Builders of packaging machines need a compact double-acting air cylinder that pushes, clamps or positions parts over a short stroke. It comes ready to use, with a pressing tip on the rod and a speed-control fitting for each direction. It often rides on a moving arm, so room and mass are short.

The machine supplies filtered, unoiled air through two tubes of 6 mm outside diameter (ISO 14743). Fitters connect and release the tubes by hand, and turn their exits to any side after mounting. Operators set each speed without tools, and vibration must not change it. No greasing is planned.

The cylinder is fixed from either end by two M5 cap screws (ISO 4762), heads sunk, on one diagonal of a 25.5 mm square. Customers' own tools fit the rod with an M5 screw. Round 4 mm position switches must fit along the body and sense the piston. An outside guide carries the load, but the cylinder stops it at both ends.

| Need | Target or limit |
|---|---|
| Yearly volume | 50,000 |
| Stroke | 15 mm, +1/0 |
| Force at 0.5 MPa | at least 110 N out, 90 N back |
| Supply; proof pressure | 0.1 to 1.0 MPa; 1.5 MPa |
| Speed at 0.5 MPa | 50 to 500 mm/s, each way |
| Guided load to stop | 2.7 kg at 500 mm/s, at up to 1.0 MPa |
| Body | within 40 × 40 × 52 mm |
| Length with tip, retracted, tubes upright | 75 mm at most |
| Fittings, at any setting | 28 mm off the body at most |
| Mass | 180 g at most |
| Pull on a tube | 120 N |
| Hand load on a tube socket, away from the body | 50 N |

---

**Force fixes the bore**

At 0.5 MPa a 16 mm bore gives 201 mm² × 0.5 = 101 N, short of 110 N. A 20 mm bore gives 157 N out and, with a 10 mm rod, 118 N back. I allow 8 N for seal friction, still to be tested. A 25 mm bore, with a 26 mm seat for the front collar, would need a retaining-ring groove of 27.2 mm, which breaks into the screw counterbores: their inner edges lie 13.5 mm from the axis.

The stop is harder. With about 0.04 kg of rod and piston, the energy is ½ × 2.74 × 0.5² = 0.34 J, while air at 1.0 MPa still pushes with 314 N.

**Fitting the stroke into 46.5 mm**

| Choice | Alternative | Why it loses |
|---|---|---|
| Blind bore, 4 mm rear wall | Rear cover like the front one | Lip, ring and flange take 6.3 mm, and add a leak path |
| Urethane bumpers | Metal stops | At an estimated 100 kN/mm, √(2 × 342 N mm × 100,000) = 8.3 kN, or 480 MPa under the rod's staked head |
| M5 ports | G1/8 | A 9.7 mm thread at the rear port leaves 0.6 mm to the end face |
| Needle in the fitting | Needle in the body | The needle is 13.9 mm long; the wall is 8 mm |
| Elbow fittings | Straight fittings | The tube leaves sideways, through the 28 mm limit |

From the front face, the retaining ring's groove ends at 3 mm and the collar's nose at 10.3. Then come a 3 mm bumper, 15.2 mm of travel, 11 mm of retainer, magnet and piston, a second bumper and the rear wall. The body is 36 mm square. Four grooves of 4.1 mm take the switches, and a ring magnet on the piston trips them.

The collar guides the rod on lands of 2.9 and 4.7 mm, either side of the rod seal. The piston's lands are the second bearing.

**Stopping 2.7 kg in 1.1 mm**

Each bumper is a 17.5 × 13.2 × 3 mm ring that snaps over a boss 1.9 mm high, so metal meets after 1.1 mm. With an assumed modulus of 38 MPa on 104 mm², less the vents, its stiffness is about 1260 N/mm. At 1.0 MPa, ½ × 1260 × s² = 342 + 314 × s gives s = 1.03 mm and 1300 N. Only 0.07 mm is left, so this needs testing first.

Those 1300 N give 76 MPa under the rod's staked head (17.1 mm²) and about 45 MPa in the ring groove, leaving out the ring's gap. Six vents of 1.5 × 0.5 mm in each bumper's face total 4.5 mm², more than the 3.1 mm² port drilling, so air reaches the piston at rest.

**Metering the exhaust on the port's axis**

Throttling the exhaust keeps air in front of the moving load. A lip ring folds in for supply air and spreads for exhaust, which must then pass a tapered needle in a 2 mm seat.

A choked gap passes about 160 m/s times its area. Moving out at 500 mm/s needs 500 × 236 / 160,000 = 0.74 mm²; moving in needs 0.98 mm². The fully open passages are worth about 1.5 mm² in series. One click lifts the needle 0.04 mm and opens 0.044 mm², or 30 mm/s out. But 0.01 mm on the seat's diameter changes that area by 0.03 mm², so the slow end varies between fittings; the tolerances of seat and taper must be worked out for 50 mm/s before release.

The knob's pawl clicks on a hexagon six times a turn. Eight turns lift the needle 2 mm, and its spool then meets a step, so it cannot be unscrewed and lost.

**A swivel that survives a hand**

The elbow turns on a stepped brass spindle with two O-rings. The step lets the outer ring pass the elbow's air window untouched. 50 N at the socket's mouth makes 50 × 15.3 = 765 N mm.

- Stem at its cross holes: 765 / 6.1 mm³ = 125 MPa at most.
- M5 nipple at its 4 mm relief: 765 / 5.7 = 134 MPa if the gasket face carries none of it. Tightening to 1 N m adds about 114 MPa. The sum of 248 compares with a yield of about 310, so the torque must be controlled.
- Nipple under a 120 N tube pull, 14 mm from the port face: 1680 N mm, or 295 MPa if it carried this alone, which is past yield with tightening added. So the clamped flange must carry it: tipping over the gasket's edge takes 1680 / 3.9 = 430 N, against about 1000 N of clamping at 1 N m.

The rear port opens on the labelled side, the front port on the side next to it. On one side, 33 mm apart, sockets that each reach 18 mm would keep either tube from leaving straight toward the other fitting; the side opposite the label has no flat for a gasket at its middle. As placed, each tube runs 18 + 14 = 32 mm from the bore's axis, and the other fitting's socket sweeps at most 19 mm to that side, so 32 − 3 − 19 = 10 mm stays free. The tubes can meet only where both cross the edge between the two sides and at least one slants, and a small turn of one parts them.

**Gripping and freeing the tube**

Twelve spring-steel teeth bite the tube. A 120 N pull loads each by 10 N along the tube, or 12.6 N along the line from its tip to its root. With a lever of 0.28 mm at the bend, I estimate 560 MPa against about 1200. A stainless guide takes the teeth's thrust into the socket. The release button opens them within 0.6 mm. The ends of the slots in the chuck's rim may yield locally then, and the tight bends may crack; first samples must show.

**Pieces and processes at 50,000 a year**

| Pieces | Material | Process and what it asks |
|---|---|---|
| Body | 6063-T6 | extruded, so the grooves run full length; sawn, bored, milled, hard anodised |
| Collar, piston, magnet retainer | 6061-T6 | turned; collar anodised |
| Rod | stainless 304 | turned, milled, ground; staked in the piston |
| Rod tip, guide | stainless 303 | turned |
| Valve seat, stem, keeper, needle | brass C360 | turned, nickel plated; stem and keeper from hexagon bar |
| Elbow | PBT-GF30 | moulded with three slides |
| Knob, back ring, release button | acetal | moulded; the button's barbed sleeve needs two mould jaws |
| Bumpers | TPU | moulded; no undercuts, so two mould halves free it |
| Piston, rod and tube seals | NBR | pressed in moulds |
| Chuck | spring steel 301 | stamped in a progressive die |
| Label | PET | die cut |

Bought: the DIN 472 ring, O-rings, port gaskets, M5 × 16 tip screw, and two specials, the ferrite ring magnet and the check ring. There are no cables; switches bring their own.

**Assembly and service**

1. Slide retainer, magnet and piston on the rod and stake it; add seal and bumper.
2. Grease and insert the piston. Fit the collar with its seals and bumper, then the retaining ring.
3. Fill each elbow's socket. Put O-rings, elbow and keeper on the stem.
4. Insert the needle from below, press on the knob, then press in the valve seat.
5. Screw in both fittings with a torque spanner set to 1 N m, then fit tip and label.

Removing the rod tip and the ring gives access to the cylinder's seals. A fitting is pressed together, so it is replaced whole.

**Verdicts**

| Target | Verdict |
|---|---|
| 50,000 a year | not shown yet: moulded, stamped, extruded and bar-turned pieces suit it, but cycle and assembly times, with 100,000 fittings, must be worked out |
| Stroke | 15.2 free; an estimated 15.5 to 15.75 with collar play and bumpers squeezed at 0.5 to 1.0 MPa, to be tested; the length tolerances of body, collar, magnet retainer, piston and bumpers must still be added up against 15 to 16 |
| Force | met: 149 N out, 110 N back, after estimated friction |
| Supply and proof | 0.1 MPa gives 23.6 N back against 8 N of friction; start and 1.5 MPa proof to be tested |
| Speed | to be tested, above all the slow end |
| Stopping 2.7 kg | to be tested; 0.07 mm in hand |
| Body | met: 36 × 36 × 46.5 mm; 36.1 over the label |
| Length | met: about 67 mm, over the tilted rear socket |
| Fittings | met: 23.8 mm with the needles fully open |
| Mass | to be tested; 155 g estimated |
| Tube pull | to be tested; the nipple relies on its clamped flange |
| Hand load | to be tested; 248 MPa in the nipple |
| Life without greasing | to be tested |
| Screws, tools, tube size, switch grooves | met: 5.5 mm holes on the 25.5 mm square, recesses of 9 × 7 mm for heads of 8.5 × 5 mm; M5 in the rod; 6.2 mm for the 6 mm tube; 4.1 mm grooves for 4 mm switches |
| Tube exits to any side | met: 10 mm between a tube and the other fitting |
| Speed set without tools | met: fingers turn a ribbed knob 9.2 mm across |
| Setting under vibration, switch sensing, tube connection and release by hand | to be tested |

Two more points stay open. The short rod bearing takes only about 10 N of side load, by estimate; I must ask the buyer how much the outside guide leaves on the rod. The nipple has just 2.8 mm of full thread; its hold in the aluminium, under tightening and tube pull together, must be worked out.

design.py (build123d, millimetres) builds the pieces and their assembly, and ends with product, the parts list, where each made piece names the folder of its shop programs. Its other words: bodies: what moves as one, the first standing still; joins: how the copies of a body hold; joints: a tree, each at 0 in the pose drawn; holds_by: the pair that keeps a setting, or hand, or load; flexible: thin and springy; stops: copies that meet at the end of a range; order: each copy with the way it comes from, and how far; show: about six seconds of the product at work; stands: false if it is held, hung or bolted down; mounted: what a wall, door or bench holds; set: formed after fitting; bends: pressed aside as the other moves; part_of: the larger machine; yearly: how many are made in a year; spec: the ratings, loads, sizes and flows of such a product; drives: what moves each axis; tools: tool points with their payload. Part 1 of 2:

FILE: design.py
"""Compact double-acting air cylinder, bore 20, stroke 15, with two swivel flow-control elbows and a rod tip.

Round pieces lie along their own z. In the cylinder z runs from the front face to the rear, with the front port on +x and the rear port on +y;
in a fitting z runs outward from the port face; in a socket it runs outward from the port axis.
"""
from math import copysign, radians, sin, tan

from build123d import *


BORE, STROKE = 20, 15
TRAVEL = STROKE + 0.2  # between the bumpers: the stroke is toleranced +1/0
EDGE = 0.3  # chamfer on mouths and ends
FINE_EDGE = 0.15  # the same on narrow lands and small pieces
PRESS = 0.03  # interference of the press fits
DRILL_POINT = 140
RAMP_ANGLE, LEAD_ANGLE = 30, 15  # lead-ins for seals, from the axis
RAMP, LEAD = tan(radians(RAMP_ANGLE)), tan(radians(LEAD_ANGLE))
M5, M5_PITCH, M5_CORE, M5_CLEAR = 5, 0.8, 4.2, 5.5

# Body profile
SIDE, LENGTH = 36, 46.5
CORNER_R, PROFILE_R = 4.7, 0.3
DIAGONAL = 45  # direction of the sloped corner; the rail lies opposite
SLOPE_AT, RAIL_FOOT, RAIL_TOP, RAIL_W = 17.8, 11.8, 18, 13
SWITCH_D, SWITCH_MOUTH, SWITCH_AT = 4.1, 2.9, 15.4  # round grooves for 4 mm auto switches
SLOPE_PITCH, RAIL_PITCH = 11.4, 5.5
BOLT_SQUARE, CBORE_D, CBORE_DEPTH = 25.5, 9, 7  # for ISO 4762 M5
BOLT_HOLES = [(-BOLT_SQUARE / 2, BOLT_SQUARE / 2), (BOLT_SQUARE / 2, -BOLT_SQUARE / 2)]

# Body bore and ports
SEAT_D = 21
RING_GROOVE_D, RING_GROOVE_W, RING_GROOVE_Z = 22, 1.1, 1.9  # DIN 472, 21 x 1
COLLAR_Z = RING_GROOVE_Z + RING_GROOVE_W
GROOVE_RAMP_D, GROOVE_RAMP_Z = SEAT_D + 2 * EDGE, COLLAR_Z + EDGE / RAMP  # leads the tube gasket out of the ring groove
SHOULDER_Z, ENTRY_D, ENTRY_END = 6.3, 20.6, 9.3  # the entry is wider than the piston seal until the front port is passed
ENTRY_Z, BORE_Z = SHOULDER_Z + (SEAT_D - ENTRY_D) / 2 / RAMP, ENTRY_END + (ENTRY_D - BORE) / 2 / LEAD
FLOOR_Z = LENGTH - 4  # the bore is blind, and the rear bumper lands on its floor
BORE_STEPS = [(SEAT_D + 2 * EDGE, 0), (SEAT_D, EDGE), (SEAT_D, SHOULDER_Z), (ENTRY_D, ENTRY_Z), (ENTRY_D, ENTRY_END), (BORE, BORE_Z), (BORE, FLOOR_Z)]
PORTS_Z = (8, LENGTH - 5.5)  # M5 x 0.8, ISO 261
# The rear port opens on the labelled side, so that each tube can leave past the other fitting
PORT_FACES = [Plane((SIDE / 2, 0, PORTS_Z[0]), x_dir=(0, 1, 0), z_dir=(1, 0, 0)), Plane((0, SIDE / 2, PORTS_Z[1]), x_dir=(-1, 0, 0), z_dir=(0, 1, 0))]
PORT_THREAD, PORT_DRILLED, PORT_WAY_D = 5.2, 6.4, 2
LABEL_L, LABEL_W, LABEL_T, LABEL_R = 20, 14, 0.1, 0.5
LABEL_Z, LABEL_X = 22, -2.5

# Bumpers, and the grooved boss on collar and piston that each snaps over
BUMPER_D, BUMPER_L = 17.5, 3
STUD_D, STUD_L, STUD_NECK_D, STUD_NECK_L = 13, 1.9, 12, 1
BUMPER_BORE, BUMPER_LIP_D, BUMPER_LIP_L = STUD_D + 0.2, STUD_NECK_D - 0.1, STUD_NECK_L - 0.2
VENTS, VENT_W, VENT_DEPTH = 6, 1.5, 0.5

# Piston, magnet and retainer, retracted
PISTON_L = 14  # with retainer and bumper
RETAINER_Z = FLOOR_Z - PISTON_L
RETAINER_D, RETAINER_BORE, RETAINER_L = 19.2, 6.1, 2
MAGNET_D, MAGNET_BORE, MAGNET_L = 19, 13, 4
HUB_D, HUB_Z, HUB_L = MAGNET_BORE - 0.2, RETAINER_Z + RETAINER_L, MAGNET_L + 0.2
PISTON_D, PISTON_Z = BORE - 0.1, HUB_Z + HUB_L
PISTON_GROOVE_D, PISTON_GROOVE_W, PISTON_GROOVE_Z = 14.4, 2, PISTON_Z + 1.5
PISTON_BACK = FLOOR_Z - BUMPER_L  # ahead of the rear port
PISTON_END = PISTON_BACK + STUD_L
POCKET_D, POCKET_Z = 10, FLOOR_Z - 1.5
SEAL_BORE, CROWN_D, CROWN_W = PISTON_GROOVE_D - 0.2, BORE + 0.3, 1  # piston seal, squeezed 8% so that the rod starts at 0.05 MPa
FOOT_W, FOOT_H, SEAL_RIBS, SEAL_RIB_W, SEAL_RIB_D = 1.7, 0.9, 12, 0.8, 19.2

# Collar
ROD_D = 10
COLLAR_D, COLLAR_BORE = SEAT_D - 0.1, ROD_D + 0.05
COLLAR_PLAY = 0.1  # lets the retaining ring spring home once body and collar are anodised
COLLAR_CONE_Z = SHOULDER_Z + (SEAT_D - COLLAR_D) / 2 / RAMP - COLLAR_PLAY  # its cone stops on the body's ramp
COLLAR_CONE_D, COLLAR_END = COLLAR_D - 2 * EDGE, COLLAR_CONE_Z + EDGE / RAMP
BOSS_D, BOSS_Z = 12.2, 1  # the closed retaining ring passes over it
NOSE_D, NOSE_Z = 18, RETAINER_Z - TRAVEL - BUMPER_L
INNER_BOSS_Z = NOSE_Z + STUD_L
GASKET_ID, GASKET_CORD, GASKET_GROOVE_D, GASKET_GROOVE_W, GASKET_GROOVE_Z = 19, 1, 19.4, 1.4, 4
CUP_GROOVE_D, CUP_GROOVE_W, CUP_GROOVE_Z = 14, 3, 4.2
CUP_L, CUP_HEEL_L, CUP_LIP, CUP_SQUEEZE, CUP_HEEL_PLAY = 2.6, 1.5, 0.55, 0.25, 0.1  # rod seal

# Retaining ring, DIN 472 21 x 1, as it sits in its groove
RING_T, RING_BACK, RING_TAPER = 1, 2.4, 0.55
LUG_D, LUG_HOLE_D, LUG_AT, LUG_ANGLE = 4, 2, 8.8, 26
RING_TURN = 220  # where its gap points

# Rod and tip
ROD_Z = -4.5
ROD_LEAD = 1.6
FLATS, FLATS_L, FLAT_LEAD = 8, 4.2, 0.8
ROD_THREAD, ROD_DRILLED = 7.6, 10  # M5 x 0.8, ISO 261, 7 of full thread
SPIGOT_D, SPIGOT_Z = 6, RETAINER_Z
RIVET_D, RIVET_H = 7.6, 0.4  # staked end
RIVET_CONE = (RIVET_D - SPIGOT_D) / 2
ROD_TURN = -20  # of the flats, about the bore
TIP_L, TIP_NECK_D, TIP_HEAD_D, TIP_HEAD_L = 15, 8.5, 13, 7
TIP_CBORE_D, TIP_CBORE_DEPTH, TIP_HOLE_D = 10, 5.3, 5.3
TIP_Z = ROD_Z - TIP_L
SCREW_L, SCREW_HEAD_D, SCREW_HEAD_H, SCREW_KEY, SCREW_KEY_DEPTH = 16, 8.5, 5, 4, 2.75  # ISO 4762 M5

# Fitting: stem
WASHER_D, WASHER_T = 7.8, 0.5
BARREL_D = 8.4
HEX_AF, HEX_CORNERS, HEX_Z, HEX_TOP = 8, 8.7, 1.8, 8.3
STEM_NECK_D, STEM_SHOULDER = 7.9, 11.3
SWIVEL_BORES, SWIVEL_PLAY = (6, 5.4), 0.2  # inner and outer step: the outer O-ring passes the elbow's window untouched
SWIVEL_CORD, SWIVEL_GLAND, SWIVEL_GROOVE_W, SWIVEL_GROOVES_Z = 0.8, 0.6, 1.1, (11.7, 15.4)
SWIVEL_DS = [bore - SWIVEL_PLAY for bore in SWIVEL_BORES]
SWIVEL_ROOTS = [bore - 2 * SWIVEL_GLAND for bore in SWIVEL_BORES]
SWIVEL_RING_IDS = [round(root - 0.2, 1) for root in SWIVEL_ROOTS]
WAIST_D, WAIST_Z, WAIST_TOP, CROSS_D = 5, 13.1, 15, 1.2
STEM_CROSS_Z = WAIST_Z + CROSS_D / 2
STEM_END_D, KEEPER_Z, STEM_TOP = 4.4, 17, 19.7
CHAMBER_D, CHAMBER_TOP = 5.5, 9.8
PASSAGE_D, PASSAGE_TOP = 3.4, STEM_CROSS_Z + CROSS_D / 2  # wider than the needle's O-ring until the cross holes are passed
NEEDLE_BORE, PILOT_D, PILOT_L = 3, 2.9, 0.5  # reamed, but for its last length
NEEDLE_BORE_Z = PASSAGE_TOP + (PASSAGE_D - NEEDLE_BORE) / 2 / RAMP
SEAT_RING_ID, SEAT_CORD, SEAT_GLAND_D, SEAT_GLAND_DEPTH = 5.6, 0.6, 7.1, 0.45  # O-ring between stem and valve seat
KEEPER_AF, KEEPER_D = 6, 6.3  # across flats and turned corners

# Fitting: valve seat and check ring
NIPPLE_Z, NIPPLE_RELIEF_D, NIPPLE_RELIEF_W = -4, 4, 1.2  # ISO 16030 stud end M5: 4 in the port, all that the body's wall allows
PLUG_TOP, SEAT_NECK_D, BEAD_Z, BEAD_D = 5.3, 3.8, 6.7, 4.2
SEAT_CROSS_Z = (PLUG_TOP + BEAD_Z) / 2
PLUG_KNURL_Z = HEX_Z + SEAT_GLAND_DEPTH + FINE_EDGE
CHECK_ROOT_D, CHECK_Z, CHECK_TOP, CHECK_BACK_D, SEAT_TOP = 3.2, 7.1, 8.8, 4.6, 9.3
SEAT_BORE, SEAT_BORE_TOP, ORIFICE_D = 2.2, BEAD_Z, 2  # the orifice is reamed
CHECK_L, CHECK_HEEL_L, CHECK_HUB_D, CHECK_LIP = 1.6, 0.8, 4, 0.35
CHECK_BORE, CHECK_LIP_D = CHECK_ROOT_D - 0.2, CHAMBER_D + 0.2

# Fitting: needle, as it sits when shut
NEEDLE_THREAD, NEEDLE_PITCH, NEEDLE_TURNS, NEEDLE_SET = 2.5, 0.25, 8, 1  # M2.5 x 0.25, ISO 68-1 profile
TAPER_D, TAPER_ROOT_D, TAPER_L, SHANK_D = 1.85, ORIFICE_D - 0.01, 1.4, 2.3
SPOOL_D, SPOOL_Z, SPOOL_TOP = PILOT_D - 0.1, 14.4, 16
NEEDLE_RING_ID, NEEDLE_CORD, NEEDLE_GROOVE_D, NEEDLE_GROOVE_W, NEEDLE_GROOVE_Z = 2, 0.6, 2.05, 0.8, 14.7
NEEDLE_RELIEF_D, NEEDLE_RELIEF_W = 2.15, 1
STUB_D, STUB_Z, NEEDLE_TOP = 2, STEM_TOP + 0.3, 21.8  # knurled for the knob, whose hub clears the stem when the needle is shut
NEEDLE_THREAD_TOP = STUB_Z - (NEEDLE_THREAD - STUB_D - PRESS) / 2
NEEDLE_BORE_TOP = SPOOL_TOP + NEEDLE_TURNS * NEEDLE_PITCH

# Fitting: knob, as it sits when shut
KNOB_Z, KNOB_D, KNOB_CAP_T = 17.1, 7.9, 0.9
KNOB_CAP_Z = NEEDLE_TOP - KNOB_CAP_T
GRIP_D, GRIP_SPAN, RIB_D, RIB_W, RIB_Z = 9, 56, 9.2, 1.1, 17.5  # two grips, each a pair of ribs joined at the far end
KNOB_BORE, KNOB_HUB_D, WINDOW_HUB_D, KNOB_DRAFT = KEEPER_D + 0.3, 4, 4.4, 0.6
PAWL_W, PAWL_SLIT, PAWL_PRELOAD, PAD_L = 2, 0.8, 0.2, 0.6
KNOB_TURNS = (5, 0)  # of the pawls, from square to the bore, on the side away from the socket

# Fitting: elbow
END_PLAY = 0.1
ELBOW_Z, BARREL_TOP, SOCKET_AXIS = STEM_SHOULDER + END_PLAY, KEEPER_Z - END_PLAY, 14
SOCKET_D, SOCKET_MOUTH, SOCKET_ROOT_D, SOCKET_CONE = 10.6, 15.3, 7.2, (3.8, 7.5)
NECK_ROOM_D, KNOB_ROOM_D, ROOM_R, ROOT_R = BARREL_D + 0.4, RIB_D + 0.4, 0.3, 0.2
WINDOW_D, THROAT_D, THROAT_Z = 2, 4, 4
TUBE_D = 6  # ISO 14743 push-in tube
TUBE_ROOM_D, TUBE_STOP = TUBE_D + 0.2, 5.6
GLAND_D, GLAND_Z, GLAND_LEAD = 7.8, 6.5, 0.2
GUIDE_SEAT_D, BACK_Z, MOUTH_LEAD = 9, 8.5, 0.2
ELBOW_TURNS = (0, 4)  # from square to the bore, toward the rear

# Fitting: push-in socket
TUBE_SEAL_L, TUBE_SEAL_D, TUBE_SEAL_BORE, TUBE_BEAD_W = 1.5, GLAND_D + 0.3, TUBE_D - 0.3, 0.4
TUBE_SEAL_FACE = (TUBE_D + 0.4, GLAND_D - 0.1)
CHUCK_Z, CHUCK_D, CHUCK_HOLE_AF, CHUCK_T, TEETH = 10.5, GUIDE_SEAT_D - 0.1, 8.36, 0.18, 12
TOOTH_HEEL, TOOTH_ROOT, TOOTH_BEND_R, TOOTH_ANGLE = CHUCK_D / 2 - 0.1, 4.15, 4 * CHUCK_T, 64
TOOTH_L, TOOTH_W, TOOTH_TIP_W = 1.35, 1.3, 0.75
RIM_SLOT_L, RIM_SLOT_W = 1.4, 0.25
RIM_SLOT_AT = (CHUCK_HOLE_AF - RIM_SLOT_W) / 2
BACK_D, BACK_CONE_D, BACK_BORE, BACK_R = GUIDE_SEAT_D - 0.1, 7.85, 6.5, 0.5
GUIDE_Z, GUIDE_TOP, FLANGE_D = CHUCK_Z + 0.3, SOCKET_MOUTH + 0.3, 9.8
GUIDE_D, GUIDE_BORE, GUIDE_LEAD, GUIDE_LEAD_L = GUIDE_SEAT_D + 0.08, 8.2, 0.2, 0.6
GUIDE_END_D = GUIDE_D - 2 * GUIDE_LEAD
GUIDE_END_Z = GUIDE_Z + (GUIDE_END_D - GUIDE_BORE) / 2 * LEAD  # the end is coned, so that its inner edge bears on the teeth
BUTTON_D, BUTTON_T, BUTTON_R, BUTTON_TRAVEL, BUTTON_BORE = 9.9, 1.6, 0.6, 0.6, TUBE_D + 0.2
BUTTON_Z = GUIDE_TOP + BUTTON_TRAVEL
BUTTON_TOP = BUTTON_Z + BUTTON_T
BUTTON_FLOAT = 0.3  # it rests on the teeth, and gives way outward by this much when they bite
SLEEVE_D, SLEEVE_NECK_D, NECK_PLAY, BARB, BARB_LAND = GUIDE_BORE - 0.2, 7.3, 0.15, 0.3, 0.3
GUIDE_LIP_D, GUIDE_LIP_Z, GUIDE_LIP_TOP = SLEEVE_NECK_D + NECK_PLAY, 11.7, 12.2
GUIDE_RAMP_TOP = GUIDE_LIP_TOP + (GUIDE_BORE - GUIDE_LIP_D) / 2 / RAMP
BARB_D, BARB_Z = GUIDE_LIP_D + 2 * BARB, GUIDE_LIP_Z - BUTTON_FLOAT
BUTTON_NOSE_D, BUTTON_NOSE_Z = 7, BARB_Z - 1  # the nose lays the teeth on the back ring before the cap meets the guide
SLITS, SLIT_W, SLIT_TOP = 4, 0.9, GUIDE_TOP  # long enough for the barb to spring in
FUNNEL_D, FUNNEL_R, DIMPLE_D, DIMPLE_DEPTH, DIMPLE_AT = 6.4, 0.2, 1, 0.15, 3.9
BUTTON_TURNS = (-58, 165)


def half_section(*points):
    """Half of a round piece's section, through (diameter, z) points; a third number rounds that corner."""
    with BuildSketch(Plane.XZ) as section:
        with BuildLine():
            Polyline(*[(d / 2, z) for d, z, *_ in points], close=True)
        make_face()
        for d, z, radius in (point for point in points if len(point) == 3):
            fillet(section.vertices().sort_by_distance((d / 2, z, 0))[0], radius)
    return section.sketch


def band(inner, outer, z0, z1):
    """Section of a plain step, bore or groove."""
    return half_section((inner, z0), (outer, z0), (outer, z1), (inner, z1))


def point_length(d):
    return d / 2 / tan(radians(DRILL_POINT / 2))


def drilled(d, z0, z1):
    """Section of a hole drilled from z0, at full size to z1, with the drill's point."""
    return half_section((0, z0), (d, z0), (d, z1), (0, z1 + copysign(point_length(d), z1 - z0)))


def rims(piece, *places):
    """The round edges about z at the given (diameter, z)."""
    arcs = piece.edges().filter_by(GeomType.CIRCLE)
    return [e for e in arcs for d, z in places if abs(2 * e.radius - d) < 1e-3 and (e.arc_center - Vector(0, 0, z)).length < 1e-3]


def body_profile():
    """The outside of the extrusion, with its four switch grooves."""
    with BuildSketch() as profile:
        Rectangle(SIDE, SIDE)
        fillet(profile.vertices().filter_by(lambda v: v.X * v.Y < 0), CORNER_R)
        with Locations(Rotation(0, 0, DIAGONAL)):
            with Locations((SLOPE_AT + SIDE / 2, 0), (-RAIL_FOOT - SIDE / 2, 0)):
                Rectangle(SIDE, SIDE, mode=Mode.SUBTRACT)
            Rectangle(RAIL_TOP, RAIL_W, align=(Align.MAX, Align.CENTER))
        for direction, pitch in ((DIAGONAL, SLOPE_PITCH), (DIAGONAL + 180, RAIL_PITCH)):
            with Locations(Rotation(0, 0, direction)):
                with Locations((SWITCH_AT, pitch / 2), (SWITCH_AT, -pitch / 2)):
                    Circle(SWITCH_D / 2, mode=Mode.SUBTRACT)
                    Rectangle(SWITCH_D, SWITCH_MOUTH, align=(Align.MIN, Align.CENTER), mode=Mode.SUBTRACT)
        fillet(profile.vertices().filter_by(lambda v: abs(v.X - v.Y) < SIDE - 2 * CORNER_R), PROFILE_R)
    return profile.sketch


def make_body():
    with BuildPart() as body:
        extrude(body_profile(), LENGTH)
        revolve(half_section((0, 0), *BORE_STEPS, (0, FLOOR_Z)), Axis.Z, mode=Mode.SUBTRACT)
        revolve(band(0, RING_GROOVE_D, RING_GROOVE_Z, COLLAR_Z), Axis.Z, mode=Mode.SUBTRACT)
        revolve(half_section((0, COLLAR_Z), (GROOVE_RAMP_D, COLLAR_Z), (SEAT_D, GROOVE_RAMP_Z), (0, GROOVE_RAMP_Z)), Axis.Z, mode=Mode.SUBTRACT)
        for end in (Plane.XY.rotated((180, 0, 90)), Plane.XY.offset(LENGTH)):
            with Locations(end), Locations(*BOLT_HOLES):
                CounterBoreHole(M5_CLEAR / 2, CBORE_D / 2, CBORE_DEPTH, LENGTH)
                CounterSinkHole(CBORE_D / 2, CBORE_D / 2 + EDGE, CBORE_DEPTH, 90)
        for port in PORT_FACES:
            with Locations(port):
                CounterSinkHole(M5 / 2, M5 / 2 + EDGE, PORT_THREAD, 90)
                Hole(M5_CORE / 2, PORT_DRILLED)
                Hole(PORT_WAY_D / 2, SIDE / 2)
            with Locations(port.offset(-PORT_DRILLED)):
                Cone(0, M5_CORE / 2, point_length(M5_CORE), align=(Align.CENTER, Align.CENTER, Align.MAX), mode=Mode.SUBTRACT)
    return body.part


def stud_section(bore, z):
    """Section of the grooved boss that holds a bumper on the face at z."""
    head = z + STUD_NECK_L
    return half_section((bore, z), (STUD_NECK_D, z), (STUD_NECK_D, head), (STUD_D, head), (STUD_D, z + STUD_L), (bore, z + STUD_L))


def make_bumper():
    """Urethane, 95 Shore A, drawn free. Its lip snaps into the groove of its boss; the vents in its face let air reach the whole piston at rest."""
    with BuildPart() as bumper:
        revolve(band(BUMPER_LIP_D, BUMPER_D, 0, BUMPER_L), Axis.Z)
        revolve(band(0, BUMPER_BORE, BUMPER_LIP_L, BUMPER_L), Axis.Z, mode=Mode.SUBTRACT)
        chamfer(rims(bumper, (BUMPER_LIP_D, 0)), EDGE)
        with BuildSketch(Plane.XY.offset(BUMPER_L)):
            with PolarLocations(BUMPER_D / 2, VENTS):
                Rectangle(BUMPER_D / 2, VENT_W)
        extrude(amount=-VENT_DEPTH, mode=Mode.SUBTRACT)
    return bumper.part


def make_collar():
    """The rod's bearing. Its slim nose leaves the front port open, and carries the front bumper."""
    with BuildPart() as collar:
        revolve(band(COLLAR_BORE, BOSS_D, BOSS_Z, NOSE_Z), Axis.Z)
        revolve(half_section((BOSS_D, COLLAR_Z), (COLLAR_D, COLLAR_Z), (COLLAR_D, COLLAR_CONE_Z), (COLLAR_CONE_D, COLLAR_END), (BOSS_D, COLLAR_END)), Axis.Z)
        revolve(band(BOSS_D, NOSE_D, COLLAR_END, NOSE_Z), Axis.Z)
        revolve(stud_section(COLLAR_BORE, NOSE_Z), Axis.Z)
        revolve(band(GASKET_GROOVE_D, SEAT_D, GASKET_GROOVE_Z, GASKET_GROOVE_Z + GASKET_GROOVE_W), Axis.Z, mode=Mode.SUBTRACT)
        revolve(band(0, CUP_GROOVE_D, CUP_GROOVE_Z, CUP_GROOVE_Z + CUP_GROOVE_W), Axis.Z, mode=Mode.SUBTRACT)
        chamfer(rims(collar, (BOSS_D, BOSS_Z), (COLLAR_BORE, BOSS_Z), (STUD_D, INNER_BOSS_Z), (COLLAR_BORE, INNER_BOSS_Z), (NOSE_D, NOSE_Z)), EDGE)
        chamfer(rims(collar, (COLLAR_D, COLLAR_Z)), FINE_EDGE)
    return collar.part


def make_rod_seal():
    """U-cup, drawn free: both lips stand a little into what they seal."""
    inner, outer = ROD_D - 2 * CUP_SQUEEZE, CUP_GROOVE_D + 2 * CUP_SQUEEZE
    with BuildPart() as seal:
        revolve(band(ROD_D + 2 * CUP_HEEL_PLAY, CUP_GROOVE_D - 2 * CUP_HEEL_PLAY, 0, CUP_HEEL_L), Axis.Z)
        revolve(half_section((ROD_D + 2 * CUP_HEEL_PLAY, CUP_HEEL_L), (CUP_GROOVE_D - 2 * CUP_HEEL_PLAY, CUP_HEEL_L), (outer, CUP_L), (inner, CUP_L)), Axis.Z)
        revolve(half_section((inner + 2 * CUP_LIP, CUP_L), ((inner + outer) / 2, CUP_HEEL_L), (outer - 2 * CUP_LIP, CUP_L)), Axis.Z, mode=Mode.SUBTRACT)
    return seal.part


def make_retaining_ring():
    with BuildPart() as ring:
        with BuildSketch():
            Circle(RING_GROOVE_D / 2)
            with Locations((RING_TAPER, 0)):
                Circle(RING_GROOVE_D / 2 - RING_BACK + RING_TAPER, mode=Mode.SUBTRACT)
            Polygon((0, 0), *[(SEAT_D, way * SEAT_D * tan(radians(LUG_ANGLE))) for way in (-1, 1)], align=None, mode=Mode.SUBTRACT)
            with PolarLocations(LUG_AT, 2, -LUG_ANGLE, 2 * LUG_ANGLE, endpoint=True):
                Circle(LUG_D / 2)
                Circle(LUG_HOLE_D / 2, mode=Mode.SUBTRACT)
        extrude(amount=RING_T)
    return ring.part


def make_rod(staked=True):
    """Tapped in front, with spanner flats. Its spigot, pressed into the piston and staked, seals that bore and clamps the retainer."""
    stub = SPIGOT_D + PRESS
    head = half_section((0, POCKET_Z - RIVET_CONE), (SPIGOT_D, POCKET_Z - RIVET_CONE), (RIVET_D, POCKET_Z), (RIVET_D, POCKET_Z + RIVET_H), (0, POCKET_Z + RIVET_H))
    with BuildPart() as rod:
        revolve(half_section((0, ROD_Z), (ROD_D - 2 * ROD_LEAD * RAMP, ROD_Z), (ROD_D, ROD_Z + ROD_LEAD), (ROD_D, SPIGOT_Z), (0, SPIGOT_Z)), Axis.Z)
        revolve(band(0, stub, SPIGOT_Z, POCKET_Z - RIVET_CONE if staked else rod_blank_end()), Axis.Z)
        if staked:
            revolve(head, Axis.Z)
        else:
            chamfer(rims(rod, (stub, rod_blank_end())), EDGE)
        chamfer(rims(rod, (ROD_D, SPIGOT_Z)), FINE_EDGE)
        with BuildSketch(Plane.YZ):
            with BuildLine():
                Polyline((FLATS / 2 - FLAT_LEAD * RAMP, ROD_Z), (FLATS / 2, ROD_Z + FLAT_LEAD), (FLATS / 2, ROD_Z + FLATS_L),
                         (ROD_D, ROD_Z + FLATS_L + ROD_D - FLATS / 2), (ROD_D, ROD_Z), close=True)
            make_face()
            mirror(about=Plane.YZ)
        extrude(amount=ROD_D, both=True, mode=Mode.SUBTRACT)
        revolve(drilled(M5_CORE, ROD_Z, ROD_Z + ROD_DRILLED), Axis.Z, mode=Mode.SUBTRACT)
        revolve(band(0, M5, ROD_Z, ROD_Z + ROD_THREAD), Axis.Z, mode=Mode.SUBTRACT)
        chamfer(rims(rod, (M5, ROD_Z)), EDGE)
    return rod.part


def rod_blank_end():
    """Where the spigot ends before it is staked: it holds the volume of the head."""
    cone = RIVET_CONE * (RIVET_D**2 + RIVET_D * SPIGOT_D + SPIGOT_D**2) / 3
    return round(POCKET_Z - RIVET_CONE + (cone + RIVET_H * RIVET_D**2) / SPIGOT_D**2, 1)


def make_magnet_retainer():
    with BuildPart() as retainer:
        revolve(band(RETAINER_BORE, RETAINER_D, RETAINER_Z, HUB_Z), Axis.Z)
        chamfer(retainer.edges().filter_by(GeomType.CIRCLE), EDGE)
    return retainer.part


def make_magnet():
    with BuildPart() as magnet:
        with BuildSketch():
            Circle(MAGNET_D / 2)
            Circle(MAGNET_BORE / 2, mode=Mode.SUBTRACT)
        extrude(amount=MAGNET_L)
    return magnet.part


def make_piston():
    with BuildPart() as piston:
        revolve(band(SPIGOT_D, HUB_D, HUB_Z, PISTON_Z), Axis.Z)
        revolve(band(SPIGOT_D, PISTON_D, PISTON_Z, PISTON_BACK), Axis.Z)
        revolve(stud_section(SPIGOT_D, PISTON_BACK), Axis.Z)
        revolve(band(PISTON_GROOVE_D, BORE, PISTON_GROOVE_Z, PISTON_GROOVE_Z + PISTON_GROOVE_W), Axis.Z, mode=Mode.SUBTRACT)
        revolve(band(0, POCKET_D, POCKET_Z, PISTON_END), Axis.Z, mode=Mode.SUBTRACT)
        chamfer(rims(piston, (SPIGOT_D, POCKET_Z)), RIVET_CONE)
        chamfer(rims(piston, (HUB_D, HUB_Z), (SPIGOT_D, HUB_Z), (PISTON_D, PISTON_BACK), (STUD_D, PISTON_END)), EDGE)
    return piston.part


def make_piston_seal():
    """Drawn free, about its middle plane. The pockets between the ribs hold grease."""
    with BuildPart() as seal:
        with BuildSketch(Plane.XZ) as web:
            with Locations((SEAL_BORE / 2, 0)):
                Rectangle(FOOT_H, FOOT_W, align=(Align.MIN, Align.CENTER))
                Rectangle((CROWN_D - CROWN_W - SEAL_BORE) / 2, CROWN_W, align=(Align.MIN, Align.CENTER))
            with Locations(((CROWN_D - CROWN_W) / 2, 0)):
                Circle(CROWN_W / 2)
        revolve(axis=Axis.Z)
        with PolarLocations((SEAL_BORE + FOOT_H) / 2, SEAL_RIBS):
            Box((SEAL_RIB_D - SEAL_BORE - FOOT_H) / 2, SEAL_RIB_W, FOOT_W, align=(Align.MIN, Align.CENTER, Align.CENTER))
    return seal.part


def make_rod_tip():
    with BuildPart() as tip:
        revolve(band(TIP_HOLE_D, TIP_HEAD_D, TIP_Z, TIP_Z + TIP_HEAD_L), Axis.Z)
        revolve(band(TIP_HOLE_D, TIP_NECK_D, TIP_Z + TIP_HEAD_L, ROD_Z), Axis.Z)
        revolve(band(0, TIP_CBORE_D, TIP_Z, TIP_Z + TIP_CBORE_DEPTH), Axis.Z, mode=Mode.SUBTRACT)
        chamfer(rims(tip, (TIP_HEAD_D, TIP_Z), (TIP_HEAD_D, TIP_Z + TIP_HEAD_L), (TIP_NECK_D, ROD_Z), (TIP_HOLE_D, TIP_Z + TIP_CBORE_DEPTH)), EDGE)
    return tip.part


def make_tip_screw():
    with BuildPart() as screw:
        revolve(band(0, M5, -SCREW_L, 0), Axis.Z)
        revolve(band(0, SCREW_HEAD_D, 0, SCREW_HEAD_H), Axis.Z)
        chamfer(rims(screw, (M5, -SCREW_L), (SCREW_HEAD_D, SCREW_HEAD_H)), M5_PITCH / 2)
        with BuildSketch(Plane.XY.offset(SCREW_HEAD_H)):
            RegularPolygon(SCREW_KEY / 2, 6, major_radius=False)
        extrude(amount=-SCREW_KEY_DEPTH, mode=Mode.SUBTRACT)
    return screw.part


def make_label():
    with BuildPart() as label:
        with BuildSketch():
            RectangleRounded(LABEL_L, LABEL_W, LABEL_R)
        extrude(amount=LABEL_T)
    return label.part


def make_o_ring(bore, cord):
    with BuildPart() as ring:
        Torus((bore + cord) / 2, cord / 2)
    return ring.part


def make_port_gasket():
    with BuildPart() as gasket:
        revolve(band(M5, WASHER_D, 0, WASHER_T), Axis.Z)
    return gasket.part


def make_valve_seat():
    """The M5 nipple of the fitting. Its knurled plug takes the spanner's torque from the stem; its nose carries the check ring and the needle's seat."""
    plug = CHAMBER_D + PRESS
    with BuildPart() as seat:
        revolve(band(0, M5, NIPPLE_Z, WASHER_T), Axis.Z)
        revolve(band(0, STEM_NECK_D, WASHER_T, HEX_Z), Axis.Z)
        revolve(band(0, plug, HEX_Z, PLUG_TOP), Axis.Z)
        revolve(band(0, CHECK_BACK_D, PLUG_TOP, SEAT_TOP), Axis.Z)
        revolve(band(NIPPLE_RELIEF_D, M5, WASHER_T - NIPPLE_RELIEF_W, WASHER_T), Axis.Z, mode=Mode.SUBTRACT)
        for root, z0, z1 in ((SEAT_NECK_D, PLUG_TOP, BEAD_Z), (BEAD_D, BEAD_Z, CHECK_Z), (CHECK_ROOT_D, CHECK_Z, CHECK_TOP)):
            revolve(band(root, CHECK_BACK_D, z0, z1), Axis.Z, mode=Mode.SUBTRACT)
        revolve(drilled(SEAT_BORE, NIPPLE_Z, SEAT_BORE_TOP), Axis.Z, mode=Mode.SUBTRACT)
        revolve(band(0, ORIFICE_D, SEAT_BORE_TOP, SEAT_TOP), Axis.Z, mode=Mode.SUBTRACT)
        chamfer(rims(seat, (M5, NIPPLE_Z)), (M5 - NIPPLE_RELIEF_D) / 2)
        chamfer(rims(seat, (plug, PLUG_TOP)), EDGE)
        chamfer(rims(seat, (CHECK_BACK_D, SEAT_TOP)), FINE_EDGE)
        with Locations((0, 0, SEAT_CROSS_Z)):
            Cylinder(CROSS_D / 2, BARREL_D, rotation=(0, 90, 0), mode=Mode.SUBTRACT)
    return seat.part


def make_check_ring():
    """Drawn free. Its lip points at the cylinder: supply air folds it in, exhaust spreads it."""
    with BuildPart() as ring:
        revolve(band(CHECK_BORE, CHECK_HUB_D, 0, CHECK_L), Axis.Z)
        revolve(half_section((CHECK_HUB_D, CHECK_L), (CHECK_HUB_D, CHECK_L - CHECK_HEEL_L), (CHECK_LIP_D - 2 * CHECK_LIP, 0), (CHECK_LIP_D, 0), (CHECK_BACK_D, CHECK_L)), Axis.Z)
    return ring.part


def make_stem():
    """Hexagon, check chamber, and the hollow, stepped spindle that the elbow swivels on."""
    inner, outer = SWIVEL_DS
    with BuildPart() as stem:
        with BuildSketch(Plane.XY.offset(HEX_Z)):
            RegularPolygon(HEX_AF / 2, 6, major_radius=False)
        extrude(amount=STEM_SHOULDER - HEX_Z)
        corner = (HEX_CORNERS - STEM_NECK_D) / 2
        revolve(half_section((0, HEX_Z), (STEM_NECK_D, HEX_Z), (HEX_CORNERS, HEX_Z + corner), (HEX_CORNERS, HEX_TOP - corner),
                             (STEM_NECK_D, HEX_TOP), (STEM_NECK_D, STEM_SHOULDER), (0, STEM_SHOULDER)), Axis.Z, mode=Mode.INTERSECT)
        revolve(band(0, inner, STEM_SHOULDER, WAIST_Z), Axis.Z)
        revolve(band(0, WAIST_D, WAIST_Z, WAIST_TOP), Axis.Z)
        revolve(band(0, outer, WAIST_TOP, KEEPER_Z), Axis.Z)
        revolve(band(0, STEM_END_D + PRESS, KEEPER_Z, STEM_TOP), Axis.Z)
        for root, z in zip(SWIVEL_ROOTS, SWIVEL_GROOVES_Z):
            revolve(band(root, inner, z, z + SWIVEL_GROOVE_W), Axis.Z, mode=Mode.SUBTRACT)
        revolve(drilled(CHAMBER_D, HEX_Z, CHAMBER_TOP), Axis.Z, mode=Mode.SUBTRACT)
        revolve(half_section((0, CHAMBER_TOP), (PASSAGE_D, CHAMBER_TOP), (PASSAGE_D, PASSAGE_TOP), (NEEDLE_BORE, NEEDLE_BORE_Z), (0, NEEDLE_BORE_Z)), Axis.Z, mode=Mode.SUBTRACT)
        revolve(band(0, NEEDLE_BORE, NEEDLE_BORE_Z, NEEDLE_BORE_TOP - PILOT_L), Axis.Z, mode=Mode.SUBTRACT)
        revolve(band(0, PILOT_D, NEEDLE_BORE_Z, NEEDLE_BORE_TOP), Axis.Z, mode=Mode.SUBTRACT)
        revolve(band(0, NEEDLE_THREAD, NEEDLE_BORE_TOP, STEM_TOP), Axis.Z, mode=Mode.SUBTRACT)
        revolve(band(0, SEAT_GLAND_D, HEX_Z, HEX_Z + SEAT_GLAND_DEPTH), Axis.Z, mode=Mode.SUBTRACT)
        chamfer(rims(stem, (CHAMBER_D, HEX_Z + SEAT_GLAND_DEPTH), (inner, WAIST_Z)), FINE_EDGE)
        chamfer(rims(stem, (STEM_END_D + PRESS, STEM_TOP)), EDGE)
        with Locations((0, 0, STEM_CROSS_Z)), PolarLocations(0, 2, 0, 180):
            Cylinder(CROSS_D / 2, WAIST_D + EDGE, rotation=(0, 90, 0), mode=Mode.SUBTRACT)
    return stem.part


def make_needle():
    """Its taper meters the exhaust, its shoulder shuts the seat, and its spool keeps it from coming out."""
    with BuildPart() as needle:
        revolve(half_section((0, SEAT_TOP - TAPER_L), (TAPER_D, SEAT_TOP - TAPER_L), (TAPER_ROOT_D, SEAT_TOP), (0, SEAT_TOP)), Axis.Z)
        revolve(band(0, SHANK_D, SEAT_TOP, SPOOL_Z), Axis.Z)
        revolve(band(0, SPOOL_D, SPOOL_Z, SPOOL_TOP), Axis.Z)
        revolve(half_section((0, SPOOL_TOP), (NEEDLE_THREAD, SPOOL_TOP), (NEEDLE_THREAD, NEEDLE_THREAD_TOP), (STUB_D + PRESS, STUB_Z), (0, STUB_Z)), Axis.Z)
        revolve(band(0, STUB_D + PRESS, STUB_Z, NEEDLE_TOP), Axis.Z)
        revolve(band(NEEDLE_GROOVE_D, SPOOL_D, NEEDLE_GROOVE_Z, NEEDLE_GROOVE_Z + NEEDLE_GROOVE_W), Axis.Z, mode=Mode.SUBTRACT)
        revolve(band(NEEDLE_RELIEF_D, SPOOL_D, SPOOL_TOP, SPOOL_TOP + NEEDLE_RELIEF_W), Axis.Z, mode=Mode.SUBTRACT)
        chamfer(rims(needle, (STUB_D + PRESS, NEEDLE_TOP)), EDGE)
        chamfer(rims(needle, (TAPER_D, SEAT_TOP - TAPER_L)), FINE_EDGE)
    return needle.part


def make_keeper():
    """Pressed on to the stem's shoulder, it keeps the elbow on. Its six flats are the knob's detent."""
    with BuildPart() as keeper:
        with BuildSketch(Plane.XY.offset(KEEPER_Z)):
            RegularPolygon(KEEPER_AF / 2, 6, major_radius=False, rotation=30)
            Circle(KEEPER_D / 2, mode=Mode.INTERSECT)
            Circle(STEM_END_D / 2, mode=Mode.SUBTRACT)
        extrude(amount=STEM_TOP - KEEPER_Z)
        chamfer(rims(keeper, (STEM_END_D, KEEPER_Z)), FINE_EDGE)
    return keeper.part


def pawl_window():
    """The way of the blade that forms the back of the pawl's pad."""
    with BuildPart() as window:
        revolve(half_section((WINDOW_HUB_D, KNOB_Z + PAD_L), (knob_bore(KNOB_Z + PAD_L), KNOB_Z + PAD_L), (knob_bore(KNOB_Z + PAD_L), NEEDLE_TOP), (WINDOW_HUB_D, NEEDLE_TOP)), Axis.Z)
        Box(KNOB_BORE, PAWL_W, NEEDLE_TOP, align=(Align.MIN, Align.CENTER, Align.MIN), mode=Mode.INTERSECT)
    return window.part


def knob_bore(z):
    return KNOB_BORE - 2 * (z - KNOB_Z) * tan(radians(KNOB_DRAFT))


def make_knob():
    """Pressed flush on the needle's knurl. One panel of its skirt is a pawl, which clicks on to a flat of the keeper at each sixth of a turn."""
    draft, pad = KNOB_BORE - knob_bore(KNOB_CAP_Z), KEEPER_AF / 2 - PAWL_PRELOAD
    with BuildPart() as knob:
        with BuildSketch(Plane.XY.offset(KNOB_CAP_Z)):
            Circle(GRIP_D / 2)
            Rectangle((RIB_D - RIB_W) * sin(radians(GRIP_SPAN / 2)), GRIP_D + EDGE, mode=Mode.INTERSECT)
            Circle((KNOB_D + draft) / 2)
            Circle(STUB_D / 2, mode=Mode.SUBTRACT)
        extrude(amount=KNOB_CAP_T)
        revolve(band(STUB_D, KNOB_HUB_D, STUB_Z, KNOB_CAP_Z), Axis.Z)
        revolve(half_section((KNOB_BORE, KNOB_Z), (KNOB_D, KNOB_Z), (KNOB_D + draft, KNOB_CAP_Z), (KNOB_BORE - draft, KNOB_CAP_Z)), Axis.Z)
        chamfer(rims(knob, (STUB_D, STUB_Z)), FINE_EDGE)
        with BuildSketch(Plane.XY.offset(NEEDLE_TOP)):
            with PolarLocations(0, 2, 90), PolarLocations((RIB_D - RIB_W) / 2, 2, -GRIP_SPAN / 2, GRIP_SPAN, endpoint=True):
                Circle(RIB_W / 2)
        extrude(amount=RIB_Z - NEEDLE_TOP, taper=KNOB_DRAFT)
        with BuildSketch(Plane.XZ):
            Polygon((pad + EDGE, KNOB_Z), (KNOB_BORE / 2 + EDGE, KNOB_Z), (KNOB_BORE / 2 + EDGE, KNOB_Z + PAD_L), (pad, KNOB_Z + PAD_L), (pad, KNOB_Z + EDGE), align=None)
        extrude(amount=PAWL_W / 2, both=True)
        with BuildSketch(Plane.YZ.offset(WINDOW_HUB_D / 2)):
            with Locations(*[(way * (PAWL_W + PAWL_SLIT) / 2, KNOB_CAP_Z) for way in (-1, 1)]):
                Rectangle(PAWL_SLIT, KNOB_CAP_Z - KNOB_Z, align=(Align.CENTER, Align.MAX))
        extrude(amount=RIB_D / 2, mode=Mode.SUBTRACT)
        add(pawl_window(), mode=Mode.SUBTRACT)
    return knob.part


SOCKET = Plane((0, 0, SOCKET_AXIS), x_dir=(0, 0, -1), z_dir=(1, 0, 0))
SOCKET_LINE = Axis(SOCKET.origin, SOCKET.z_dir)


def room(d, floor, z):
    """Section of a round recess from its floor out to z."""
    return half_section((0, floor), (d, floor, ROOM_R), (d, z), (0, z))


def elbow_outside():
    """Barrel and socket. The socket's root is cut back for the stem's neck and for the knob."""
    with BuildPart() as outside:
        revolve(band(0, BARREL_D, ELBOW_Z, BARREL_TOP), Axis.Z)
        socket = half_section((0, 0), (SOCKET_ROOT_D, 0), (SOCKET_ROOT_D, SOCKET_CONE[0]), (SOCKET_D, SOCKET_CONE[1]), (SOCKET_D, SOCKET_MOUTH, EDGE), (0, SOCKET_MOUTH))
        revolve(SOCKET * socket, SOCKET_LINE)
        revolve(room(NECK_ROOM_D, ELBOW_Z, 0), Axis.Z, mode=Mode.SUBTRACT)
        revolve(room(KNOB_ROOM_D, BARREL_TOP, NEEDLE_TOP), Axis.Z, mode=Mode.SUBTRACT)
    return outside.part


def elbow_rooms():
    """Sections of the barrel's stepped bore and of the socket's bore. Each step that a seal enters has a lead-in."""
    inner, outer = SWIVEL_BORES
    barrel = half_section((0, ELBOW_Z), (inner + 2 * EDGE, ELBOW_Z), (inner, ELBOW_Z + EDGE), (inner, WAIST_TOP), (outer, WAIST_TOP + (inner - outer) / 2 / RAMP), (outer, BARREL_TOP), (0, BARREL_TOP))
    socket = half_section((0, THROAT_Z), (THROAT_D, THROAT_Z, 2 * ROOT_R), (THROAT_D, TUBE_STOP), (TUBE_ROOM_D, TUBE_STOP, ROOT_R), (TUBE_ROOM_D, GLAND_Z), (GLAND_D, GLAND_Z, ROOT_R),
                          (GLAND_D, BACK_Z - GLAND_LEAD / RAMP), (GLAND_D + 2 * GLAND_LEAD, BACK_Z), (GUIDE_SEAT_D, BACK_Z),
                          (GUIDE_SEAT_D, SOCKET_MOUTH - MOUTH_LEAD / RAMP), (GUIDE_SEAT_D + 2 * MOUTH_LEAD, SOCKET_MOUTH), (0, SOCKET_MOUTH))
    return barrel, SOCKET * socket


def make_elbow():
    barrel, socket = elbow_rooms()
    with BuildPart() as elbow:
        add(elbow_outside())
        revolve(barrel, Axis.Z, mode=Mode.SUBTRACT)
        revolve(socket, SOCKET_LINE, mode=Mode.SUBTRACT)
        with BuildSketch(SOCKET):
            Circle(WINDOW_D / 2)
        extrude(amount=THROAT_Z, mode=Mode.SUBTRACT)
    return elbow.part


def make_tube_seal():
    """Drawn free. A bead inside and one outside; it goes in either way up."""
    (inner, outer), low, high = TUBE_SEAL_FACE, (TUBE_SEAL_L - TUBE_BEAD_W) / 2, (TUBE_SEAL_L + TUBE_BEAD_W) / 2
    with BuildPart() as seal:
        revolve(half_section((inner, 0), (outer, 0), (TUBE_SEAL_D, low), (TUBE_SEAL_D, high), (outer, TUBE_SEAL_L), (inner, TUBE_SEAL_L),
                             (TUBE_SEAL_BORE, high), (TUBE_SEAL_BORE, low)), Axis.Z)
    return seal.part


def make_back_ring():
    """Its flat face backs the tube seal. The chuck rocks on its crest, and its cone stops the teeth once they are clear of the tube."""
    with BuildPart() as ring:
        revolve(half_section((BACK_BORE, BACK_Z), (BACK_D, BACK_Z), (BACK_D, CHUCK_Z), (BACK_CONE_D, CHUCK_Z, BACK_R)), Axis.Z)
        chamfer(rims(ring, (BACK_D, BACK_Z)), FINE_EDGE)
    return ring.part


def make_chuck():
    """A ring of spring strip. Its teeth stand in the tube's way, and a pull drives them in as struts against the guide.

    The rim is not clamped: the teeth open by twisting it. A slot between each two frees its length, and each tooth is widest in its bend.
    """
    with BuildPart() as tooth:
        with BuildSketch(Plane.XZ):
            with BuildLine():
                root = Line((TOOTH_HEEL, CHUCK_T / 2), (TOOTH_ROOT, CHUCK_T / 2))
                bend = JernArc(root @ 1, root % 1, TOOTH_BEND_R + CHUCK_T / 2, TOOTH_ANGLE)
            trace(line_width=CHUCK_T)
        extrude(amount=TOOTH_W / 2, both=True)
        blade = Plane.XY.rotated((0, -TOOTH_ANGLE, 0))
        with BuildSketch(Plane(Plane.XZ.from_local_coords(bend @ 1), blade.x_dir, blade.z_dir)):
            Polygon((0, -TOOTH_W / 2), (0, TOOTH_W / 2), (-TOOTH_L, TOOTH_TIP_W / 2), (-TOOTH_L, -TOOTH_TIP_W / 2), align=None)
        extrude(amount=CHUCK_T / 2, both=True)
    with BuildPart() as chuck:
        with BuildSketch():
            Circle(CHUCK_D / 2)
            RegularPolygon(CHUCK_HOLE_AF / 2, TEETH, major_radius=False, rotation=180 / TEETH, mode=Mode.SUBTRACT)
        extrude(amount=CHUCK_T)
        with PolarLocations(0, TEETH, 180 / TEETH):
            add(tooth.part)
        with BuildSketch():
            with PolarLocations(RIM_SLOT_AT, TEETH):
                SlotOverall(RIM_SLOT_L, RIM_SLOT_W, rotation=90)
        extrude(amount=TOOTH_L, both=True, mode=Mode.SUBTRACT)
    return chuck.part

def make_guide():
    """Knurled outside and pressed hot into the socket, down to its flange. Its end takes the tube's pull at the teeth's roots; its lip holds the button."""
    with BuildPart() as guide:
        revolve(half_section((GUIDE_BORE, GUIDE_Z), (GUIDE_END_D, GUIDE_END_Z), (GUIDE_D, GUIDE_Z + GUIDE_LEAD_L), (GUIDE_D, GUIDE_TOP), (GUIDE_BORE, GUIDE_TOP)), Axis.Z)
        revolve(band(GUIDE_D, FLANGE_D, SOCKET_MOUTH, GUIDE_TOP), Axis.Z)
        revolve(half_section((GUIDE_BORE, GUIDE_LIP_Z), (GUIDE_LIP_D, GUIDE_LIP_Z), (GUIDE_LIP_D, GUIDE_LIP_TOP), (GUIDE_BORE, GUIDE_RAMP_TOP)), Axis.Z)
        chamfer(rims(guide, (GUIDE_BORE, GUIDE_TOP)), FINE_EDGE)
    return guide.part


def sleeve_section(bore):
    """The button's sleeve: a blunt nose that opens the chuck's teeth, and a barb that catches under the guide's lip."""
    neck_top = GUIDE_LIP_TOP + BUTTON_TRAVEL
    return half_section((bore, BUTTON_NOSE_Z), (BUTTON_NOSE_D, BUTTON_NOSE_Z), (BARB_D, BARB_Z - BARB_LAND), (BARB_D, BARB_Z), (SLEEVE_NECK_D, BARB_Z),
                        (SLEEVE_NECK_D, neck_top), (SLEEVE_D, neck_top + (SLEEVE_D - SLEEVE_NECK_D) / 2 / RAMP), (SLEEVE_D, BUTTON_Z), (bore, BUTTON_Z))


def funnel_section():
    return half_section((0, BUTTON_Z), (BUTTON_BORE, BUTTON_Z), (FUNNEL_D, BUTTON_TOP), (0, BUTTON_TOP))


def make_release_button():
    """Round-ended slits let the barb spring in. Each is narrower than the bend of a tooth."""
    with BuildPart() as button:
        revolve(band(0, BUTTON_D, BUTTON_Z, BUTTON_TOP), Axis.Z)
        fillet(rims(button, (BUTTON_D, BUTTON_TOP)), BUTTON_R)
        revolve(funnel_section(), Axis.Z, mode=Mode.SUBTRACT)
        fillet(rims(button, (FUNNEL_D, BUTTON_TOP)), FUNNEL_R)
        revolve(sleeve_section(BUTTON_BORE), Axis.Z)
        with Locations((DIMPLE_AT, 0, BUTTON_TOP)):
            Hole(DIMPLE_D / 2, DIMPLE_DEPTH)
        with BuildSketch(*[Plane.YZ.rotated((0, 0, turn)) for turn in range(0, 180, 360 // SLITS)]):
            with Locations((0, BUTTON_NOSE_Z)):
                SlotOverall(2 * (SLIT_TOP - BUTTON_NOSE_Z), SLIT_W, rotation=90)
        extrude(amount=BUTTON_D, both=True, mode=Mode.SUBTRACT)
    return button.part


# Places: the bore lies along x, the front port looks along +y and the rear port along +z
AXIS_HEIGHT = SIDE / 2
CYLINDER = Location(Plane((0, 0, AXIS_HEIGHT), x_dir=(0, 1, 0), z_dir=(1, 0, 0)))
MOVING = CYLINDER * Rot(0, 0, ROD_TURN)
PORTS = [CYLINDER * Location(face) for face in PORT_FACES]
STEM_TURNS = (0, 25)
STEMS = [port * Rot(0, 0, turn) for port, turn in zip(PORTS, STEM_TURNS)]
KEEPERS = [port * Rot(0, 0, 180 + turn) for port, turn in zip(PORTS, KNOB_TURNS)]
NEEDLES = [keeper * Pos(0, 0, NEEDLE_SET * NEEDLE_PITCH) for keeper in KEEPERS]
ELBOWS = [port * Rot(0, 0, turn) for port, turn in zip(PORTS, ELBOW_TURNS)]
SOCKETS = [elbow * Location(SOCKET) for elbow in ELBOWS]

if __name__ == "__main__":
    port_gasket, valve_seat, check_ring, stem, needle, keeper = make_port_gasket(), make_valve_seat(), make_check_ring(), make_stem(), make_needle(), make_keeper()
    knob, elbow, tube_seal, back_ring, chuck, guide, button = make_knob(), make_elbow(), make_tube_seal(), make_back_ring(), make_chuck(), make_guide(), make_release_button()
    seat_ring, needle_ring = make_o_ring(SEAT_RING_ID, SEAT_CORD), make_o_ring(NEEDLE_RING_ID, NEEDLE_CORD)
    inner_ring, swivel_ring = (make_o_ring(bore, SWIVEL_CORD) for bore in SWIVEL_RING_IDS)
    bumper = make_bumper()
    assembly = Compound(children=[
        CYLINDER * make_body(),  # Body-1
        CYLINDER * make_collar(),  # Collar-1
        CYLINDER * Pos(0, 0, GASKET_GROOVE_Z + GASKET_GROOVE_W / 2) * make_o_ring(GASKET_ID, GASKET_CORD),  # Tube gasket-1
        CYLINDER * Pos(0, 0, CUP_GROOVE_Z) * make_rod_seal(),  # Rod seal-1
        CYLINDER * Pos(0, 0, NOSE_Z) * bumper,  # Bumper-1
        CYLINDER * Pos(0, 0, RING_GROOVE_Z) * Rot(0, 0, RING_TURN) * make_retaining_ring(),  # Retaining ring-1
        Location((LABEL_Z, LABEL_X, SIDE)) * make_label(),  # Label-1
        MOVING * make_rod(),  # Rod-1
        MOVING * make_magnet_retainer(),  # Magnet retainer-1
        MOVING * Pos(0, 0, PISTON_Z - MAGNET_L) * make_magnet(),  # Magnet-1
        MOVING * make_piston(),  # Piston-1
        MOVING * Pos(0, 0, PISTON_GROOVE_Z + PISTON_GROOVE_W / 2) * make_piston_seal(),  # Piston seal-1
        MOVING * Pos(0, 0, PISTON_BACK) * bumper,  # Bumper-2
        MOVING * make_rod_tip(),  # Rod tip-1
        MOVING * Pos(0, 0, TIP_Z + TIP_CBORE_DEPTH) * Rot(180, 0, 0) * make_tip_screw(),  # Tip screw-1
        *[place * port_gasket for place in PORTS],  # Port gasket
        *[place * valve_seat for place in STEMS],  # Valve seat
        *[place * Pos(0, 0, CHECK_TOP - CHECK_L) * check_ring for place in STEMS],  # Check ring
        *[place * Pos(0, 0, HEX_Z + SEAT_GLAND_DEPTH / 2) * seat_ring for place in STEMS],  # Seat O-ring
        *[place * stem for place in STEMS],  # Stem
        *[place * Pos(0, 0, SWIVEL_GROOVES_Z[0] + SWIVEL_GROOVE_W / 2) * inner_ring for place in STEMS],  # Inner O-ring
        *[place * Pos(0, 0, SWIVEL_GROOVES_Z[1] + SWIVEL_GROOVE_W / 2) * swivel_ring for place in STEMS],  # Swivel O-ring
        *[place * keeper for place in KEEPERS],  # Keeper
        *[place * needle for place in NEEDLES],  # Needle
        *[place * Pos(0, 0, NEEDLE_GROOVE_Z + NEEDLE_GROOVE_W / 2) * needle_ring for place in NEEDLES],  # Needle O-ring
        *[place * knob for place in NEEDLES],  # Knob
        *[place * elbow for place in ELBOWS],  # Elbow
        *[place * Pos(0, 0, GLAND_Z) * tube_seal for place in SOCKETS],  # Tube seal
        *[place * back_ring for place in SOCKETS],  # Back ring
        *[place * Pos(0, 0, CHUCK_Z) * chuck for place in SOCKETS],  # Chuck
        *[place * guide for place in SOCKETS],  # Guide
        *[place * Rot(0, 0, turn) * button for place, turn in zip(SOCKETS, BUTTON_TURNS)],  # Release button
    ])


def spot(place, z=0):
    """The point z along a place's own axis."""
    return [round(v, 3) for v in (place * Pos(0, 0, z)).position]


def heading(place, way=1):
    return [round(way * v, 5) for v in place.z_axis.direction]


def put(copy, way, travel):
    return {"put": [copy], "from": way, "travel": travel}


FRONT, REAR = [-1, 0, 0], [1, 0, 0]
FITTINGS = {1: "front", 2: "rear"}
OPENING, SHUTTING = 360 * (NEEDLE_TURNS - NEEDLE_SET), -360 * NEEDLE_SET


def fitting_steps(n):
    """One flow control, built aside and screwed into its port."""
    up, out, back = heading(SOCKETS[n - 1]), heading(PORTS[n - 1]), heading(PORTS[n - 1], -1)
    needle = [{"put": [f"Needle-{n}"]}, put(f"Needle O-ring-{n}", back, 12)]
    seat = [{"put": [f"Valve seat-{n}"]}, put(f"Seat O-ring-{n}", out, 10), put(f"Check ring-{n}", out, 6), put(f"Port gasket-{n}", back, 8)]
    elbow = [{"put": [f"Elbow-{n}"]}, *[put(f"{piece}-{n}", up, 14) for piece in ("Tube seal", "Back ring", "Chuck", "Guide", "Release button")]]
    return [
        {"group": f"needle {n}", "steps": needle},
        {"group": f"seat {n}", "steps": seat},
        {"group": f"elbow {n}", "steps": elbow},
        {"group": f"fitting {n}", "steps": [
            {"put": [f"Stem-{n}"]}, put(f"Inner O-ring-{n}", out, 12), put(f"Swivel O-ring-{n}", out, 8), put(f"@elbow {n}", out, 14),
            put(f"Keeper-{n}", out, 5), put(f"@needle {n}", back, 24), put(f"Knob-{n}", out, 7), put(f"@seat {n}", back, 12)]},
        put(f"@fitting {n}", out, 8),
    ]


product = {
    "name": "Compact air cylinder, bore 20, stroke 15",
    "yearly": 50000,
    "pieces": {
        "Body": {"folder": "body", "material": "aluminium 6063-T6", "finish": "hard anodised aluminium",
                 "threads": [{"male": False, "d": M5, "pitch": M5_PITCH, "from": spot(Location(face)), "to": spot(Location(face), -PORT_THREAD)} for face in PORT_FACES]},
        "Collar": {"folder": "collar", "material": "aluminium 6061-T6", "finish": "anodised aluminium"},
        "Tube gasket": {"bought": f"ORING {GASKET_ID}x{GASKET_CORD}", "material": "rubber NBR"},
        "Rod seal": {"folder": "rod_seal", "material": "rubber NBR", "finish": "black rubber"},
        "Bumper": {"folder": "bumper", "material": "TPU", "finish": "#d9c58f plastic"},
        "Retaining ring": {"bought": "internal retaining ring DIN 472 21x1, phosphated", "material": "spring steel", "finish": "blackened steel", "grams": 0.9, "flexible": True},
        "Label": {"folder": "label", "material": "PET", "finish": "#d4d7d8 plastic"},
        "Rod": {"folder": "rod", "material": "stainless steel 304", "finish": "stainless steel", "set": True,
                "threads": [{"male": False, "d": M5, "pitch": M5_PITCH, "from": [0, 0, ROD_Z], "to": [0, 0, ROD_Z + ROD_THREAD]}]},
        "Magnet retainer": {"folder": "magnet_retainer", "material": "aluminium 6061-T6", "finish": "aluminium"},
        "Magnet": {"bought": "ring magnet 19 x 13 x 4, bonded ferrite, poles axial", "material": "ferrite", "finish": "#4a3528 plastic", "grams": 2.2},  # a magnet maker's special, no stock size
        "Piston": {"folder": "piston", "material": "aluminium 6061-T6", "finish": "aluminium"},
        "Piston seal": {"folder": "piston_seal", "material": "rubber NBR", "finish": "black rubber"},
        "Rod tip": {"folder": "rod_tip", "material": "stainless steel 303", "finish": "stainless steel"},
        "Tip screw": {"bought": f"ISO4762 M{M5}x{SCREW_L}", "finish": "zinc steel"},
        "Port gasket": {"bought": "M5 sealing washer 7.8 x 5 x 0.5, NBR on stainless steel", "material": "stainless steel 304", "finish": "black rubber", "grams": 0.1},
        "Valve seat": {"folder": "valve_seat", "material": "brass C360", "finish": "nickel",
                       "threads": [{"male": True, "d": M5, "pitch": M5_PITCH, "from": [0, 0, NIPPLE_Z], "to": [0, 0, WASHER_T - NIPPLE_RELIEF_W]}]},
        "Check ring": {"bought": "miniature U-cup lip seal 3.2 x 5.5 x 1.6, NBR", "material": "rubber NBR", "finish": "black rubber", "grams": 0.02},  # a seal maker's special, no stock size
        "Seat O-ring": {"bought": f"ORING {SEAT_RING_ID}x{SEAT_CORD}", "material": "rubber NBR"},
        "Stem": {"folder": "stem", "material": "brass C360", "finish": "nickel",
                 "threads": [{"male": False, "d": NEEDLE_THREAD, "pitch": NEEDLE_PITCH, "from": [0, 0, NEEDLE_BORE_TOP], "to": [0, 0, STEM_TOP]}]},
        "Inner O-ring": {"bought": f"ORING {SWIVEL_RING_IDS[0]:g}x{SWIVEL_CORD}", "material": "rubber NBR"},
        "Swivel O-ring": {"bought": f"ORING {SWIVEL_RING_IDS[1]:g}x{SWIVEL_CORD}", "material": "rubber NBR"},
        "Keeper": {"folder": "keeper", "material": "brass C360", "finish": "nickel"},
        "Needle": {"folder": "needle", "material": "brass C360", "finish": "nickel",
                   "threads": [{"male": True, "d": NEEDLE_THREAD, "pitch": NEEDLE_PITCH, "from": [0, 0, STUB_Z], "to": [0, 0, SPOOL_TOP + NEEDLE_RELIEF_W]}]},
        "Needle O-ring": {"bought": f"ORING {NEEDLE_RING_ID}x{NEEDLE_CORD}", "material": "rubber NBR"},
        "Knob": {"folder": "knob", "material": "acetal (POM)", "finish": "#bdbcb3 plastic", "flexible": True},
        "Elbow": {"folder": "elbow", "material": "PBT-GF30", "finish": "#c9c7bf plastic"},
        "Tube seal": {"folder": "tube_seal", "material": "rubber NBR", "finish": "black rubber"},
        "Back ring": {"folder": "back_ring", "material": "acetal (POM)", "finish": "#dcdacb plastic"},
        "Chuck": {"folder": "chuck", "material": "stainless spring steel 301", "finish": "stainless steel", "flexible": True},
        "Guide": {"folder": "guide", "material": "stainless steel 303", "finish": "stainless steel"},
        "Release button": {"folder": "release_button", "material": "acetal (POM)", "finish": "#dcdacb plastic", "flexible": True},
    },
    "bodies": {
        "barrel": ["Body-1"],
        "piston": ["Rod-1", "Magnet retainer-1", "Magnet-1", "Piston-1", "Piston seal-1", "Bumper-2", "Rod tip-1", "Tip screw-1"],
        **{f"{end} elbow": [f"{piece}-{n}" for piece in ("Elbow", "Tube seal", "Back ring", "Chuck", "Guide")] for n, end in FITTINGS.items()},
        **{f"{end} needle": [f"Needle-{n}", f"Needle O-ring-{n}", f"Knob-{n}"] for n, end in FITTINGS.items()},
        **{f"{end} button": [f"Release button-{n}"] for n, end in FITTINGS.items()},
    },
